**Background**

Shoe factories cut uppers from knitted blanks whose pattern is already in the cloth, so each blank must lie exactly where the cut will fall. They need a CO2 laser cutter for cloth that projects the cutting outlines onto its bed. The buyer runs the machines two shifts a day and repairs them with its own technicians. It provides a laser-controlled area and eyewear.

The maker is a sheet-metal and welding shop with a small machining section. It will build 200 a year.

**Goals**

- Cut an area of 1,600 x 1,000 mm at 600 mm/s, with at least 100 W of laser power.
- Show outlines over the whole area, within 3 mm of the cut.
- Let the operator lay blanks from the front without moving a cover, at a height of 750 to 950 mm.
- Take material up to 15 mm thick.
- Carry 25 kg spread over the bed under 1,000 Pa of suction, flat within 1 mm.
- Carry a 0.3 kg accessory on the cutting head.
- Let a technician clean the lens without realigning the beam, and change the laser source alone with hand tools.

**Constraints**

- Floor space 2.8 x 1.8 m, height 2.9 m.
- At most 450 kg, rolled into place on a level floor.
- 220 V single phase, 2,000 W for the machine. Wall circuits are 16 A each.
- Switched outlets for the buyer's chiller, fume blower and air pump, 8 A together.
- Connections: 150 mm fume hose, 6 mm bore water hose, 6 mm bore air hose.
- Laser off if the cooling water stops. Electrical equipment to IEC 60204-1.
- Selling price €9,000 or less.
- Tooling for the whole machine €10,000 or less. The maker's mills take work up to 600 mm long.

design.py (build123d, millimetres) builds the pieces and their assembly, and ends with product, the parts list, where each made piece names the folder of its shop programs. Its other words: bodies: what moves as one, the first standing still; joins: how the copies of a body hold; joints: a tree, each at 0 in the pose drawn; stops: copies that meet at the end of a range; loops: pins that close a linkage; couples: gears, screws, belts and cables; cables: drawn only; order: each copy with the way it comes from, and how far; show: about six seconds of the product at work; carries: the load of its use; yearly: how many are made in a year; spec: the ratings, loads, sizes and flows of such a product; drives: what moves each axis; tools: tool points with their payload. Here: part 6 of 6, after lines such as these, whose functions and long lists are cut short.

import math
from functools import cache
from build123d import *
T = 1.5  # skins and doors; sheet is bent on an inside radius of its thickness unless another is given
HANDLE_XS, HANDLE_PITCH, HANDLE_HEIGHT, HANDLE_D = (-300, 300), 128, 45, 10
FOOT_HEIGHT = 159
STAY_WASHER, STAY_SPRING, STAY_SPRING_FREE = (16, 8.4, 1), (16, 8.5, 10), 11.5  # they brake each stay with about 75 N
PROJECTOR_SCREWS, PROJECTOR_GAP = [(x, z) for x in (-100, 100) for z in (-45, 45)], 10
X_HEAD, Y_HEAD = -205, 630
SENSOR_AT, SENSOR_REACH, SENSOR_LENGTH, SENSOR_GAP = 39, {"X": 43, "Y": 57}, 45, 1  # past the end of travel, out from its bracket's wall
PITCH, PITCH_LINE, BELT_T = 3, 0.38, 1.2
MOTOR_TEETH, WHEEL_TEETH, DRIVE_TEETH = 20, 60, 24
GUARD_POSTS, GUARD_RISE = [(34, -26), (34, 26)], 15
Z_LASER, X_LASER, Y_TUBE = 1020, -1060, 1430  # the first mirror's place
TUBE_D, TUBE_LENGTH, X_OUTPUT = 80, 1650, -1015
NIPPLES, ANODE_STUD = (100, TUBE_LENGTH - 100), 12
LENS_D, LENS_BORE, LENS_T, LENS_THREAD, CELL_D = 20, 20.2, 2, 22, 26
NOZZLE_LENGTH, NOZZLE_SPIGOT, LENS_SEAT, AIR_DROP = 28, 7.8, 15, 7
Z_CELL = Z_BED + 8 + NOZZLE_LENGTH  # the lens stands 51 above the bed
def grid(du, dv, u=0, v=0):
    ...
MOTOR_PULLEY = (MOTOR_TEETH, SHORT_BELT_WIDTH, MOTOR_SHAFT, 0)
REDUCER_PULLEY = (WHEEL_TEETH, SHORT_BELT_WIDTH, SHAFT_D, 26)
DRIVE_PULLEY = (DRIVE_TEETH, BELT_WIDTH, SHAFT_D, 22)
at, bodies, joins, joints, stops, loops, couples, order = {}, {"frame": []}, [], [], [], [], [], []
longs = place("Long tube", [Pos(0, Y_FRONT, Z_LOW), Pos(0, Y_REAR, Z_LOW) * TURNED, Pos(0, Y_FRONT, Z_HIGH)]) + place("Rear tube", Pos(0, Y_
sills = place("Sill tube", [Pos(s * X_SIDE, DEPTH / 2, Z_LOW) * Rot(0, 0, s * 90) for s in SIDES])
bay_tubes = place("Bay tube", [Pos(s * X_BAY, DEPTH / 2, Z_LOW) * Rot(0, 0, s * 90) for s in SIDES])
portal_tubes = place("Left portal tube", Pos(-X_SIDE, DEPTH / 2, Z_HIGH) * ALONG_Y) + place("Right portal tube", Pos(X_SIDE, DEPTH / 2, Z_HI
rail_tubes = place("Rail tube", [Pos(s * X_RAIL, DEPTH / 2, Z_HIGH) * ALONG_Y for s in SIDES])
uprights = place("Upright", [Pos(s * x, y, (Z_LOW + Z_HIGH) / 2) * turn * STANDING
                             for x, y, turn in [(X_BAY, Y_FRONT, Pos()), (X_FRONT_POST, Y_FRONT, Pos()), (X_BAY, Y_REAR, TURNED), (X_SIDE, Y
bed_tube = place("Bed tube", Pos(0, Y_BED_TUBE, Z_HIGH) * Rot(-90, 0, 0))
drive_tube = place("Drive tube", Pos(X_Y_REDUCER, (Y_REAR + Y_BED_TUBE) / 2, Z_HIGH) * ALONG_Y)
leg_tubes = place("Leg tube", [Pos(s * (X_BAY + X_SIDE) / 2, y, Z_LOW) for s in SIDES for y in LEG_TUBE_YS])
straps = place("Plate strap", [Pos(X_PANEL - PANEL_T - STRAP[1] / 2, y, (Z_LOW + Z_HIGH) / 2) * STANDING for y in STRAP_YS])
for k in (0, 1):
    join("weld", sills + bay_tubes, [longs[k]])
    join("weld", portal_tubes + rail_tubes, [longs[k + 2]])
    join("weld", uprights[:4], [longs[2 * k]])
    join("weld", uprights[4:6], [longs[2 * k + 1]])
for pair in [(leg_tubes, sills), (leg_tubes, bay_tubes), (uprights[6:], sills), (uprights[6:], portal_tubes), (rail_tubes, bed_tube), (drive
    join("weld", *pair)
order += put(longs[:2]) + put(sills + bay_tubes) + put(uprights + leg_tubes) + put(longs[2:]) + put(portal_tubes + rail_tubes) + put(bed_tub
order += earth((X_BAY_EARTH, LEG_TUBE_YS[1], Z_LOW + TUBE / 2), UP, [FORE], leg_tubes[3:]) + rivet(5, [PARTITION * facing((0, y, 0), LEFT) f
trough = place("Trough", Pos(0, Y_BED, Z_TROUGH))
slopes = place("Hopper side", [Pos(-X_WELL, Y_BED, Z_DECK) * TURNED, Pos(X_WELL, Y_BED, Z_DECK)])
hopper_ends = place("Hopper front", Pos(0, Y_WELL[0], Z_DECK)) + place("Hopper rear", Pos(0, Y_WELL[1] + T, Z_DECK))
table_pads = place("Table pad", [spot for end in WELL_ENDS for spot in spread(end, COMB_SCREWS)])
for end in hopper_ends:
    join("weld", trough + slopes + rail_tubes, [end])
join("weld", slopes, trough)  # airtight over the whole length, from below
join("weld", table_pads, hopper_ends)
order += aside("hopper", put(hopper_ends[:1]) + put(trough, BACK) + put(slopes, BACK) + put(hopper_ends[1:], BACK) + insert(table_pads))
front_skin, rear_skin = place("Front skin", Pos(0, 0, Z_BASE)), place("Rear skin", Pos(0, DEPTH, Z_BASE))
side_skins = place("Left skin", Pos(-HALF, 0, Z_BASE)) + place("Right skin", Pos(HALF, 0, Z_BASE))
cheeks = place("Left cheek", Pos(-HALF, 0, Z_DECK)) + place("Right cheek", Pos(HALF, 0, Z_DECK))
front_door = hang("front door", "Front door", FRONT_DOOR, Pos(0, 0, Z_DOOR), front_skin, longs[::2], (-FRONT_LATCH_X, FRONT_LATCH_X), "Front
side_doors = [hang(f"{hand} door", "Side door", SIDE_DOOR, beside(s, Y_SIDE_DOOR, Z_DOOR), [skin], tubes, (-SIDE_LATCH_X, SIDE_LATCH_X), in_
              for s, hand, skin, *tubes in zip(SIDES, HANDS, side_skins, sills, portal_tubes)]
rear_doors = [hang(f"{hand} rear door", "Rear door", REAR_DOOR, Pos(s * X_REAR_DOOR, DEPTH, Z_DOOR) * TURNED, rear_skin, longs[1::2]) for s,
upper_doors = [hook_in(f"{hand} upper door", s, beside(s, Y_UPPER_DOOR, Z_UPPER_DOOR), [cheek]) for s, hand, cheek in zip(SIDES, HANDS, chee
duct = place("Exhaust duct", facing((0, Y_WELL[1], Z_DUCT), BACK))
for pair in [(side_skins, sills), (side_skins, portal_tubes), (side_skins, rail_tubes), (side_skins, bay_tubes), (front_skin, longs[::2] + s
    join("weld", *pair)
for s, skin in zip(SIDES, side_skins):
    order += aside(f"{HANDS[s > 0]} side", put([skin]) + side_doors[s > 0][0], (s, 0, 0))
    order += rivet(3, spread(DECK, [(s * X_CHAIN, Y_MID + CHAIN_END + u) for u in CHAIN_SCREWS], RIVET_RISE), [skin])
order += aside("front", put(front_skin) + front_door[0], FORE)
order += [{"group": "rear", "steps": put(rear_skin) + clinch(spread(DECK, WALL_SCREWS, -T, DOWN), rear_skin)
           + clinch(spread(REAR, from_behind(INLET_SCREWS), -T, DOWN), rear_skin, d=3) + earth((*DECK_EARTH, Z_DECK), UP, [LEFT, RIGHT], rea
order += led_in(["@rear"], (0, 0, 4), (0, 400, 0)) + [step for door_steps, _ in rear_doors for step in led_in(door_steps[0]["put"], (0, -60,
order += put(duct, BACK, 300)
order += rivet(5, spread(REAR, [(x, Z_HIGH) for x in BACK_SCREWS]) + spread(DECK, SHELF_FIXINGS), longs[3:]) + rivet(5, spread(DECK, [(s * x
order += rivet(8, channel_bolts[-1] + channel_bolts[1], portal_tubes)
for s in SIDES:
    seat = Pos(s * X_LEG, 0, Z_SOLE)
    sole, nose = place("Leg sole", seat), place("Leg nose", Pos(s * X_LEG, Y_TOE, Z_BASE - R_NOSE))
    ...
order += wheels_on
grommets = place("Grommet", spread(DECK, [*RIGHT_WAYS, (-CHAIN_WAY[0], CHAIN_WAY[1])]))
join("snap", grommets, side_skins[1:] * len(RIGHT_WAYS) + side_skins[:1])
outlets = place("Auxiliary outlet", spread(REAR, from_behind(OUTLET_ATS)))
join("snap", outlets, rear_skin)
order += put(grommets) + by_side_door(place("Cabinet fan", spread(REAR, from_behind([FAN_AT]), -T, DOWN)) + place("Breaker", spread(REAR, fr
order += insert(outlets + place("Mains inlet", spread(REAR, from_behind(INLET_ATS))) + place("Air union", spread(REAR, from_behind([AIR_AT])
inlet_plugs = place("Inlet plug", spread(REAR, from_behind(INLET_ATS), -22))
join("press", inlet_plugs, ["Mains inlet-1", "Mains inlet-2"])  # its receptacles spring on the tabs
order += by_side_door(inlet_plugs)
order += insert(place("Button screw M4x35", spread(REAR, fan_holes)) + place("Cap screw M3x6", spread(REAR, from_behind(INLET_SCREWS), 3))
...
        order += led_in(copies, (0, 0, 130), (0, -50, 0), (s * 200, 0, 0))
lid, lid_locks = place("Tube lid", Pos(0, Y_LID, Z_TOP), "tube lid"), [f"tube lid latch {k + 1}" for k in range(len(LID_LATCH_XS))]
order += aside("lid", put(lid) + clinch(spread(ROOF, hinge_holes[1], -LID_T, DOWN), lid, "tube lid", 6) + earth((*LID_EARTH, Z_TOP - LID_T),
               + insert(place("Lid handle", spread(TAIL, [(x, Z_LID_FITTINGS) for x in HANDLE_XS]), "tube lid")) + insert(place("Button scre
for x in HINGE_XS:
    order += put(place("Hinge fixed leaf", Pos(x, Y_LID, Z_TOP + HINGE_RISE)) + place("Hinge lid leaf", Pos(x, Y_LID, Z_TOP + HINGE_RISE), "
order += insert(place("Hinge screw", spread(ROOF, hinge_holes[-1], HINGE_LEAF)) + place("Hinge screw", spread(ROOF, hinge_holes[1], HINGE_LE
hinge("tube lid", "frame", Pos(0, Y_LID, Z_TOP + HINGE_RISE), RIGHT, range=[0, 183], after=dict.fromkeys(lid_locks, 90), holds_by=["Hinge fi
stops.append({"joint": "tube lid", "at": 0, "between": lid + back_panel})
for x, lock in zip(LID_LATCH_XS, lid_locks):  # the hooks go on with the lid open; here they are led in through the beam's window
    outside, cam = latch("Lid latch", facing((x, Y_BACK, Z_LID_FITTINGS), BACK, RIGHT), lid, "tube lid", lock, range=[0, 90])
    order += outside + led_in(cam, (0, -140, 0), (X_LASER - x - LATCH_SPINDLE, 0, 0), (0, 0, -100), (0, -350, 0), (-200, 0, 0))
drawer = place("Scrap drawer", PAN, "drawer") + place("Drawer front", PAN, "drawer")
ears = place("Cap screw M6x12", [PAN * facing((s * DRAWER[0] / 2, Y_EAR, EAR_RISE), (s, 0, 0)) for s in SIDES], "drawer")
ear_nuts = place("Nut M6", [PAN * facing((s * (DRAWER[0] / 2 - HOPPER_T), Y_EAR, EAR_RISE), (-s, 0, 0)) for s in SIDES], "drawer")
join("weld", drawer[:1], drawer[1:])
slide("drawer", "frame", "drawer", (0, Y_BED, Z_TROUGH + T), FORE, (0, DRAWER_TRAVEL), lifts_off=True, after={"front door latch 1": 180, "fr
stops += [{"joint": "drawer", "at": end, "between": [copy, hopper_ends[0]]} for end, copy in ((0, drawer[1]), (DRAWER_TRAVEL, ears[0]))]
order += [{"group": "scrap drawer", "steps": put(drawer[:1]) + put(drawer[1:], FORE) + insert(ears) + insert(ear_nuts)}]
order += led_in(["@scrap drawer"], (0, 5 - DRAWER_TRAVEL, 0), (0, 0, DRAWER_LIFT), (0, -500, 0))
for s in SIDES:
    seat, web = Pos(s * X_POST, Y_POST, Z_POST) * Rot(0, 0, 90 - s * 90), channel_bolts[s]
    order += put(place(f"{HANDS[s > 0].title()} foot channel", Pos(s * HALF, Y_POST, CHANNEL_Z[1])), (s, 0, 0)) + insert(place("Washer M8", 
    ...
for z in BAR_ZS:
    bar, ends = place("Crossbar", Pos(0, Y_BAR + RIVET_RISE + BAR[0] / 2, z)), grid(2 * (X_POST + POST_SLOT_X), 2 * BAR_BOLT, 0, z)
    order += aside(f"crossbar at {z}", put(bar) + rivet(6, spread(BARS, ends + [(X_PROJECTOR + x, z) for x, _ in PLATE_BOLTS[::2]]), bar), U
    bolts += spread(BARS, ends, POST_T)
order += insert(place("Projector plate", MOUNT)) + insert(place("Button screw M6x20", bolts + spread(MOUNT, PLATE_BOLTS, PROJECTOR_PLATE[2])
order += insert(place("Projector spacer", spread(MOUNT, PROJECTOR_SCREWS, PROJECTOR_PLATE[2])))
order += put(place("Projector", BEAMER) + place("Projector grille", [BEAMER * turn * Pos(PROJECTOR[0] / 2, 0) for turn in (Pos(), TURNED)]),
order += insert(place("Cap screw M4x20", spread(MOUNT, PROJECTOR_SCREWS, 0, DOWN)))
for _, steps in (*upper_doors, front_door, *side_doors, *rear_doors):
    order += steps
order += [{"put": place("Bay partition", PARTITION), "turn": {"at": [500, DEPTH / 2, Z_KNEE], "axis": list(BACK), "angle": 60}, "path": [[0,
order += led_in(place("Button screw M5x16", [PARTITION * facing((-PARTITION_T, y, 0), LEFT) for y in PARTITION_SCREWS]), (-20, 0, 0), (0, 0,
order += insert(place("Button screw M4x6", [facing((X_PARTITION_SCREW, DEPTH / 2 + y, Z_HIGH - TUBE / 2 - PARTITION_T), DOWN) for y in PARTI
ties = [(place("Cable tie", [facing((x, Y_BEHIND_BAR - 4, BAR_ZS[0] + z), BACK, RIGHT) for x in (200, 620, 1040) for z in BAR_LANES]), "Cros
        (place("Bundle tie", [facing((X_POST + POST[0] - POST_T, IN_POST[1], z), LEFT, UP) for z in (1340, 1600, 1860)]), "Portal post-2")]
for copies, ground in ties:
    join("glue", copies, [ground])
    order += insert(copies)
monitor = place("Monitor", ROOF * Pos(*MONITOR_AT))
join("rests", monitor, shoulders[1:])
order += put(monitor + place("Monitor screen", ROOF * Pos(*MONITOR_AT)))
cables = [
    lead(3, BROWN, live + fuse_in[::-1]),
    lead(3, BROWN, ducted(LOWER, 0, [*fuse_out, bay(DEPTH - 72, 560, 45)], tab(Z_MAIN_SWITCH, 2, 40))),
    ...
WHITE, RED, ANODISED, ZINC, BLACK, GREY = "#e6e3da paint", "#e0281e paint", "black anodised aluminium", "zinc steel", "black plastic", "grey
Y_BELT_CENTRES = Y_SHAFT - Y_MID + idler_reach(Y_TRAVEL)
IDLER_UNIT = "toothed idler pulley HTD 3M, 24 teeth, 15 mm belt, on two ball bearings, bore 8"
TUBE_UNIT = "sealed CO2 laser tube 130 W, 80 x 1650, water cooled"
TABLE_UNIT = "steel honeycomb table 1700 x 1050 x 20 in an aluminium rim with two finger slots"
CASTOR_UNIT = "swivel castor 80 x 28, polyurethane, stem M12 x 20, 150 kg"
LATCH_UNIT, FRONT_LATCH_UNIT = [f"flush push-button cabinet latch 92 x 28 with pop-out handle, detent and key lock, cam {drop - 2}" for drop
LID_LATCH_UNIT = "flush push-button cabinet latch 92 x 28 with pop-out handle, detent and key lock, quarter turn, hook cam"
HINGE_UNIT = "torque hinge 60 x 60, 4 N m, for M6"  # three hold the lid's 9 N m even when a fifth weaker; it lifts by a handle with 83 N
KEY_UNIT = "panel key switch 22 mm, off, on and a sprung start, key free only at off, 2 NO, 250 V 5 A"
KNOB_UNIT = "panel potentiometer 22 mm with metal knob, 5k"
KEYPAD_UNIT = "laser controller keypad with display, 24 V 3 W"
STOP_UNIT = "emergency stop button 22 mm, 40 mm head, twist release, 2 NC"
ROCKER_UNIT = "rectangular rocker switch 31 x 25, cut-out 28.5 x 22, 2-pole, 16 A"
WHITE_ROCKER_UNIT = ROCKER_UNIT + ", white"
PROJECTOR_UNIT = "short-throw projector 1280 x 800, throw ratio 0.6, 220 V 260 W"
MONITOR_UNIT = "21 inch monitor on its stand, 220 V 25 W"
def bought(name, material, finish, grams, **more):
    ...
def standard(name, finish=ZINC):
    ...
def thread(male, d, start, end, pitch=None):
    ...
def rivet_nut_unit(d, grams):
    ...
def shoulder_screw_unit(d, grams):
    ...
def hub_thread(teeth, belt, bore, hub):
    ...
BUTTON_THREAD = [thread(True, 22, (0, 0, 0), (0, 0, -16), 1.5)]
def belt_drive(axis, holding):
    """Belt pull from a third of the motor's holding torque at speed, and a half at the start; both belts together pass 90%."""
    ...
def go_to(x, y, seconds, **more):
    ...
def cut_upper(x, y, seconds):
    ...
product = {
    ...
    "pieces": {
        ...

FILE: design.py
        "Motor pulley": bought("timing pulley HTD 3M, 20 teeth, 9 mm belt, bore 8", "aluminium", "aluminium", 12, threads=hub_thread(*MOTOR_PULLEY)),
        "Reducer pulley": bought("timing pulley HTD 3M, 60 teeth, 9 mm belt, bore 12", "aluminium", "aluminium", 90, threads=hub_thread(*REDUCER_PULLEY)),
        "Drive pulley": bought("timing pulley HTD 3M, 24 teeth, 15 mm belt, bore 12", "aluminium", "aluminium", 19, threads=hub_thread(*DRIVE_PULLEY)),
        "Idler wheel": bought(IDLER_UNIT, "aluminium", "aluminium", 10),
        "Idler hub": bought(IDLER_UNIT, "bearing steel", "steel", 12),
        "Reducer belt": bought("timing belt HTD 3M, 9 wide, endless, 264 long", "rubber", "black rubber", 6, flexible=True),
        "Y belt": bought(f"timing belt HTD 3M, 15 wide, steel cords, cut to {2 * Y_BELT_CENTRES + DRIVE_TEETH * PITCH:.0f}", "rubber", "black rubber", 95, flexible=True),  # an open length whose ends meet in the clamp, drawn as a loop
        "X belt": bought("timing belt HTD 3M, 15 wide, steel cords, cut to 3872", "rubber", "black rubber", 145, flexible=True),  # likewise
        "Bearing outer ring": standard("BEARING 6001"),
        "Bearing inner ring": standard("BEARING 6001"),
        "Coupling": bought("clamp shaft coupling 12 x 12, 30 x 40, with its two screws", "aluminium", "aluminium", 65),
        "Buffer": bought("polyurethane rubber buffer 10 x 20, 90 Shore A, stud M4 x 6", "rubber", "black rubber", 3, threads=[thread(True, 4, (0, 0, 0), (0, 0, -6))]),
        "Home sensor": bought("inductive proximity sensor M8 x 1 x 45, 24 V, NPN, 2 mm on all metals", "brass", "nickel", 15, threads=[thread(True, 8, (0, 0, 0), (0, 0, SENSOR_LENGTH), 1)]),
        "Chain end link": bought("end link for drag chain 15 x 18", "PA6", BLACK, 6),
        "Mirror": bought("molybdenum mirror 25 x 3", "steel", "chrome", 15),
        "Lens": bought("zinc selenide lens 20 x 2, focal length 50.8", "glass", "#e0a020 plastic", 3.4),
        "Lens O-ring": {"bought": "ORING 17x1.5"},
        "Adjuster screw": bought("knurled thumb screw M4 x 20, head 10", "brass", "brass", 6, threads=[thread(True, 4, (0, 0, 0), (0, 0, -20))]),
        "Focus screw": bought("knurled thumb screw M4 x 10, head 12", "brass", "brass", 7, threads=[thread(True, 4, (0, 0, 0), (0, 0, -10))]),
        "Air elbow": bought("push-in elbow M5, 6 mm tube, 10 bar", "brass", "nickel", 7, threads=[thread(True, 5, (0, 0, 0), (0, 0, -4))]),
        "Laser tube": bought(TUBE_UNIT, "glass", "clear", 3300),
        "Tube end": bought(TUBE_UNIT, "stainless steel", "stainless steel", 100),
        "Anode end": bought(TUBE_UNIT, "stainless steel", "stainless steel", 100),
        "Flow switch": bought("water flow switch, reed contact 24 V 0.5 A, 8 mm tails", "brass", "brass", 110),
        "Lid switch": bought("plunger safety switch, two contacts, 24 V 3 A", "PA6", BLACK, 30, threads=[thread(False, 4, (x, 0, z), (x, -9, z)) for x, z in grid(20, 0, 0, -30)]),
        "Water union": bought("bulkhead hose union M12 x 1, 6 mm hose", "brass", "brass", 24, threads=[thread(True, 12, (0, 0, 0), (0, 0, -12), 1)]),
        "Air union": bought("bulkhead hose union M12 x 1, 6 mm hose to 6 mm push-in", "brass", "brass", 24, threads=[thread(True, 12, (0, 0, 0), (0, 0, -12), 1)]),
        "Hose clip": bought("spring band hose clip 10 x 7", "spring steel", ZINC, 1.5, flexible=True),
        "Anode boot": bought("closed silicone anode boot, 50 kV, for a 36 mm tube neck", "silicone rubber", "#e8e4dc rubber", 48),
        "Conduit": bought("rigid PVC conduit 21.3 x 15.8, 220 long", "PVC", GREY, 49),
        "Cable tie": bought("cable tie 3.6 x 140 on an adhesive base 16 x 16", "PA6", BLACK, 0.4),
        "Bundle tie": bought("cable tie 3.6 x 200 on an adhesive base 16 x 16", "PA6", BLACK, 0.5),
        "Switch plug": bought("insulating housing with four 6.3 receptacles", "PA6", "#e4e0d4 plastic", 7),
        "Inlet plug": bought("insulating housing with three 4.8 receptacles", "PA6", "#e4e0d4 plastic", 6),
        "Honeycomb": bought(TABLE_UNIT, "steel", "#141414 paint", 7000),
        "Honeycomb rim": bought(TABLE_UNIT, "aluminium", "aluminium", 1000),
        "Castor fork": bought(CASTOR_UNIT, "steel", ZINC, 290),
        "Castor stem": bought(CASTOR_UNIT, "steel", ZINC, 190, threads=[thread(True, 12, (0, 0, 0), (0, 0, 20))]),
        "Castor hub": bought(CASTOR_UNIT, "PA6", "#e8b80f plastic", 70),
        "Castor tyre": bought(CASTOR_UNIT, "polyurethane", "#26221f plastic", 70),
        "Levelling foot": bought("steel levelling foot M16 x 125, base 90, 800 kg", "steel", "chrome", 490, threads=[thread(True, 16, (0, 0, 34), (0, 0, FOOT_HEIGHT))]),
        "Latch case": bought(LATCH_UNIT, "zinc", "nickel", 85),
        "Latch handle": bought(LATCH_UNIT, "zinc", "nickel", 28),
        "Latch cam": bought(LATCH_UNIT, "steel", ZINC, 18),
        "Front latch case": bought(FRONT_LATCH_UNIT, "zinc", "nickel", 85),
        "Front latch handle": bought(FRONT_LATCH_UNIT, "zinc", "nickel", 28),
        "Front latch cam": bought(FRONT_LATCH_UNIT, "steel", ZINC, 22),
        "Lid latch case": bought(LID_LATCH_UNIT, "zinc", "nickel", 85),
        "Lid latch handle": bought(LID_LATCH_UNIT, "zinc", "nickel", 28),
        "Lid latch cam": bought(LID_LATCH_UNIT, "steel", ZINC, 22),
        "Lid handle": bought("aluminium bow handle, centres 128, 45 high, bar 10, tapped M5", "aluminium", ANODISED, 40, threads=[thread(False, 5, (x, y, 0), (x, y, 10)) for x, y in grid(HANDLE_PITCH, 0)]),
        "Door magnet": bought("deep pot magnet 12 x 25, 20 N, tapped M4", "steel", ZINC, 11, threads=[thread(False, 4, (0, 0, 0), (0, 0, 7))]),
        "Door peg": standard("ISO2338 6x16", WHITE),
        "Hinge fixed leaf": bought(HINGE_UNIT, "zinc", "black paint", 110),
        "Hinge lid leaf": bought(HINGE_UNIT, "zinc", "black paint", 75),
        "Grommet": bought("rubber grommet for a 25 mm hole, 25 x 21, 1.5 mm panel", "rubber", "black rubber", 2.5, flexible=True),
        "Keypad": bought(KEYPAD_UNIT, "ABS", "#b9bbb6 plastic", 260),
        "Keypad display": bought(KEYPAD_UNIT, "glass", "#4d5550 plastic", 30),
        "Stop button body": bought(STOP_UNIT, "PA6", BLACK, 14, threads=[thread(True, 22, (0, 0, -13), (0, 0, -0.5), 1.5)]),
        "Stop button head": bought(STOP_UNIT, "PA6", "#d81e1e plastic", 14),
        "Stop button nut": bought(STOP_UNIT, "PA6", GREY, 4, threads=[thread(False, 22, (0, 0, -8), (0, 0, -2), 1.5)]),
        "Stop button contacts": bought(STOP_UNIT, "PA6", GREY, 28),
        "Key switch": bought(KEY_UNIT, "brass", "nickel", 60, threads=BUTTON_THREAD),
        "Key barrel": bought(KEY_UNIT, "brass", "nickel", 20),
        "Power potentiometer": bought(KNOB_UNIT, "brass", "nickel", 40, threads=BUTTON_THREAD),
        "Power knob": bought(KNOB_UNIT, "aluminium", "nickel", 20),
        "Main switch housing": bought(ROCKER_UNIT, "PA6", BLACK, 10.9),
        "Main switch rocker": bought(ROCKER_UNIT, "PA6", BLACK, 3.6),
        "Outlet switch housing": bought(WHITE_ROCKER_UNIT, "PA6", "#e4e0d4 plastic", 10.9),
        "Outlet switch rocker": bought(WHITE_ROCKER_UNIT, "PA6", "#e4e0d4 plastic", 3.6),
        "USB socket": bought("panel USB socket M16", "PA6", BLACK, 12, threads=[thread(True, 16, (0, 0, 0), (0, 0, -24), 1)]),
        "Mains inlet": bought("IEC appliance inlet C20, 250 V 16 A, screwed", "PA6", BLACK, 20),
        "Auxiliary outlet": bought("IEC appliance outlet F, 250 V 10 A, snap-in", "PA6", BLACK, 14),
        "Breaker": bought("thermal circuit breaker (resettable fuse) 250 V 16 A, neck M12", "PA6", BLACK, 25, threads=[thread(True, 12, (0, 0, -T), (0, 0, 8), 1)]),
        "Cabinet fan": bought("axial fan 120 x 120 x 25, 24 V 4 W, 135 m3/h", "PBT", BLACK, 150),
        "Motion controller": bought("DSP laser motion controller 24 V 24 W, analogue power output, protection input, USB and network", "steel", "#d8d8d4 paint", 550),
        "Stepper driver": bought("three-phase microstepping driver 48 V 8 A", "aluminium", "black paint", 330),
        "Terminal plug": bought("keyed terminal plug 5.08, 6 poles, 12 A", "PA6", "#2f9e4f plastic", 10),
        "Logic supply": bought("enclosed power supply 24 V 108 W, 4.5 A, on a mounting plate", "aluminium", "aluminium", 400),
        "Motor supply": bought("enclosed power supply 48 V 350 W, 7.3 A, on a mounting plate", "aluminium", "aluminium", 850),
        "Laser supply": bought("CO2 laser power supply 220 V 1350 W, 32 kV 38 mA, strikes at 40 kV, with fan and milliammeter", "aluminium", "#2a2a2c paint", 4200),
        "Computer": bought("fanless computer 24 V 40 W, two video outputs", "aluminium", "#3a3a3c paint", 1200),
        "DIN rail": bought("mounting rail EN 60715, 35 x 7.5, 240 long", "steel", ZINC, 85),
        "Contactor": bought("contactor 18 A, 3 poles and 1 NO, coil 24 V 4 W", "PA6", GREY, 360),
        "Outlet breaker": bought("miniature circuit breaker, 1 pole, 250 V 10 A, curve C, for a 35 mm rail", "PA6", GREY, 100),
        "Control breaker": bought("miniature circuit breaker, 1 pole, 250 V 4 A, curve C, for a 35 mm rail", "PA6", GREY, 100),
        "Terminal row": bought("rail terminal block, 12 ways, 24 A", "PA6", GREY, 140),
        "Trunking": bought("slotted wiring duct 25 x 40, 760 long", "PVC", GREY, 140),
        "Projector": bought(PROJECTOR_UNIT, "ABS", "#f2f0ee plastic", 2500, threads=[thread(False, 4, (x, y, 0), (x, y, 10)) for x, y in PROJECTOR_SCREWS]),
        "Projector grille": bought(PROJECTOR_UNIT, "ABS", "#55565a plastic", 25),
        "Monitor": bought(MONITOR_UNIT, "ABS", "#1c1c1d plastic", 4200),
        "Monitor screen": bought(MONITOR_UNIT, "PC", "#2e2c2a plastic", 300),
        "Projector spacer": bought("aluminium spacer 10 x 4.3 x 10", "aluminium", "aluminium", 2),
        "Stay screw": shoulder_screw_unit(4, 3.4),
        "Pivot screw": shoulder_screw_unit(5, 5.9),
        "Jamb screw": shoulder_screw_unit(6, 13.5),
        "Stay spring": bought(f"polyurethane rubber spring 16 x 8.5, free length {STAY_SPRING_FREE}, 80 Shore A", "rubber", "#c8a028 rubber", 1.9),
        "Stay washer": bought("nylon friction washer 16 x 8.4 x 1", "PA6", "#e4e0d4 plastic", 0.17),

        "Tension screw": standard("ISO4017 M5x30"),  # turned from above with an open spanner
        "Nylon nut M4": standard("ISO10511 M4"),
        "Guard post": bought("male-female hexagon standoff M3 x 15 + 6, 5.5 across flats", "brass", "brass", 3.2, threads=[thread(True, 3, (0, 0, 0), (0, 0, -6)), thread(False, 3, (0, 0, GUARD_RISE), (0, 0, GUARD_RISE - 7))]),
        "Weld stud": bought("weld stud M6 x 10, ISO 13918 PT, steel 4.8, copper plated", "mild steel", "copper", 2.3, threads=[thread(True, 6, (0, 0, 0.8), (0, 0, 10))]),
        "Panel nut M12": bought("panel nut M12 x 1", "brass", "nickel", 3, threads=[thread(False, 12, (0, 0, 0), (0, 0, 4), 1)]),
        "Panel nut M16": bought("panel nut M16 x 1", "brass", "nickel", 4, threads=[thread(False, 16, (0, 0, 0), (0, 0, 4), 1)]),
        "Panel nut M22": bought("panel nut M22 x 1.5", "PA6", GREY, 4, threads=[thread(False, 22, (0, 0, 0), (0, 0, 6), 1.5)]),
        "Lock nut M16": standard("ISO4035 M16"),
        "Sensor nut": standard("ISO4035 M8x1"),
        "Adjuster nut": standard("ISO4035 M4", "brass"),
        "Clinch nut M3": standard("CLINCH M3"),
        "Clinch nut M4": standard("CLINCH M4"),
        "Clinch nut M5": standard("CLINCH M5"),
        "Clinch nut M6": standard("CLINCH M6"),
        "Standoff": standard("STANDOFF M3x10"),
        "Large washer M4": bought("thick washer DIN7349 M4, 12 x 1.6, 200 HV", "steel", ZINC, 1.2),
        "Large washer M5": bought("thick washer DIN7349 M5, 15 x 2, 200 HV", "steel", ZINC, 2.4),
        "Washer M5": standard("ISO7089 M5"),
        "Washer M6": standard("ISO7089 M6"),
        "Washer M8": standard("ISO7089 M8"),
        "Set screw M4x4": standard("ISO4026 M4x4"),
        "Set screw M4x5": standard("ISO4026 M4x5"),
        "Rivet nut M3": rivet_nut_unit(3, 1),
        "Rivet nut M5": rivet_nut_unit(5, 2.2),
        "Rivet nut M6": rivet_nut_unit(6, 4.3),
        "Rivet nut M8": rivet_nut_unit(8, 6.5),
        "Earth lug": bought("earth ring lug M6 for 2.5 mm2", "copper", "tin", 1.6),
        "Earth lock washer": bought("serrated lock washer DIN 6798 A 6.4", "spring steel", ZINC, 0.4),
        "Earth stud": standard("ISO4762 M6x16"),
        "Hinge screw": standard("ISO10642 M6x12", "blackened steel"),
        "Button screw M4x6": standard("ISO7380 M4x6"),
        "Button screw M4x8": standard("ISO7380 M4x8"),
        "Button screw M4x35": standard("ISO7380 M4x35"),
        "Button screw M5x8": standard("ISO7380 M5x8"),
        "Button screw M5x16": standard("ISO7380 M5x16"),
        "Button screw M6x20": standard("ISO7380 M6x20"),
        "Button screw M8x20": standard("ISO7380 M8x20"),
        "Cap screw M3x6": standard("ISO4762 M3x6"),
        "Cap screw M3x8": standard("ISO4762 M3x8"),
        "Cap screw M3x12": standard("ISO4762 M3x12"),
        "Cap screw M3x30": standard("ISO4762 M3x30"),
        "Cap screw M4x8": standard("ISO4762 M4x8"),
        "Cap screw M4x12": standard("ISO4762 M4x12"),
        "Cap screw M4x16": standard("ISO4762 M4x16"),
        "Cap screw M4x20": standard("ISO4762 M4x20"),
        "Cap screw M4x25": standard("ISO4762 M4x25"),
        "Cap screw M4x35": standard("ISO4762 M4x35"),
        "Cap screw M5x10": standard("ISO4762 M5x10"),
        "Cap screw M5x12": standard("ISO4762 M5x12"),
        "Cap screw M5x16": standard("ISO4762 M5x16"),
        "Cap screw M5x25": standard("ISO4762 M5x25"),
        "Cap screw M5x40": standard("ISO4762 M5x40"),
        "Cap screw M5x70": standard("ISO4762 M5x70"),
        "Cap screw M6x12": standard("ISO4762 M6x12"),
        "Cap screw M8x25": standard("ISO4762 M8x25"),
        "Cap screw M8x60": standard("ISO4762 M8x60"),
        "Countersunk screw M4x12": standard("ISO10642 M4x12"),
        "Nut M6": standard("ISO4032 M6"),
        "Nut M8": standard("ISO4032 M8"),
    },
    "bodies": bodies,
    "joins": joins,
    "joints": joints,
    "stops": stops,
    "loops": loops,
    "couples": couples,
    "drives": [belt_drive("Y", 1.9), belt_drive("X", 1.2)],
    "tools": [{"on": "Nozzle-1", "at": [X_HEAD, Y_HEAD, Z_CELL - NOZZLE_LENGTH], "payload_kg": 0.3}],
    "cables": cables,
    "order": order,
    "show": [*cut_upper(-520, 320, 0.9), *cut_upper(480, 850, 1.7), go_to(X_HEAD, Y_HEAD, 1)],
    "carries": [{"on": ["Honeycomb-1"], "newtons": 250}],
    "spec": {
        "grams": 345000,
        "volts": 220,
        "watts": 2000,
        "flows": [{"of": "water", "bar": 0.5, "in": [X_OUTPUT + NIPPLES[1], Y_TUBE, Z_LASER + 55], "out": [X_OUTPUT + NIPPLES[0], Y_TUBE, Z_LASER + 55], "bore": 4},
                  {"of": "air", "bar": 0.3, "in": [X_HEAD + CELL_D / 2 + 12, Y_HEAD, Z_CELL + 10], "out": [X_HEAD, Y_HEAD, Z_CELL - NOZZLE_LENGTH + 1], "bore": 2}],
    },
}
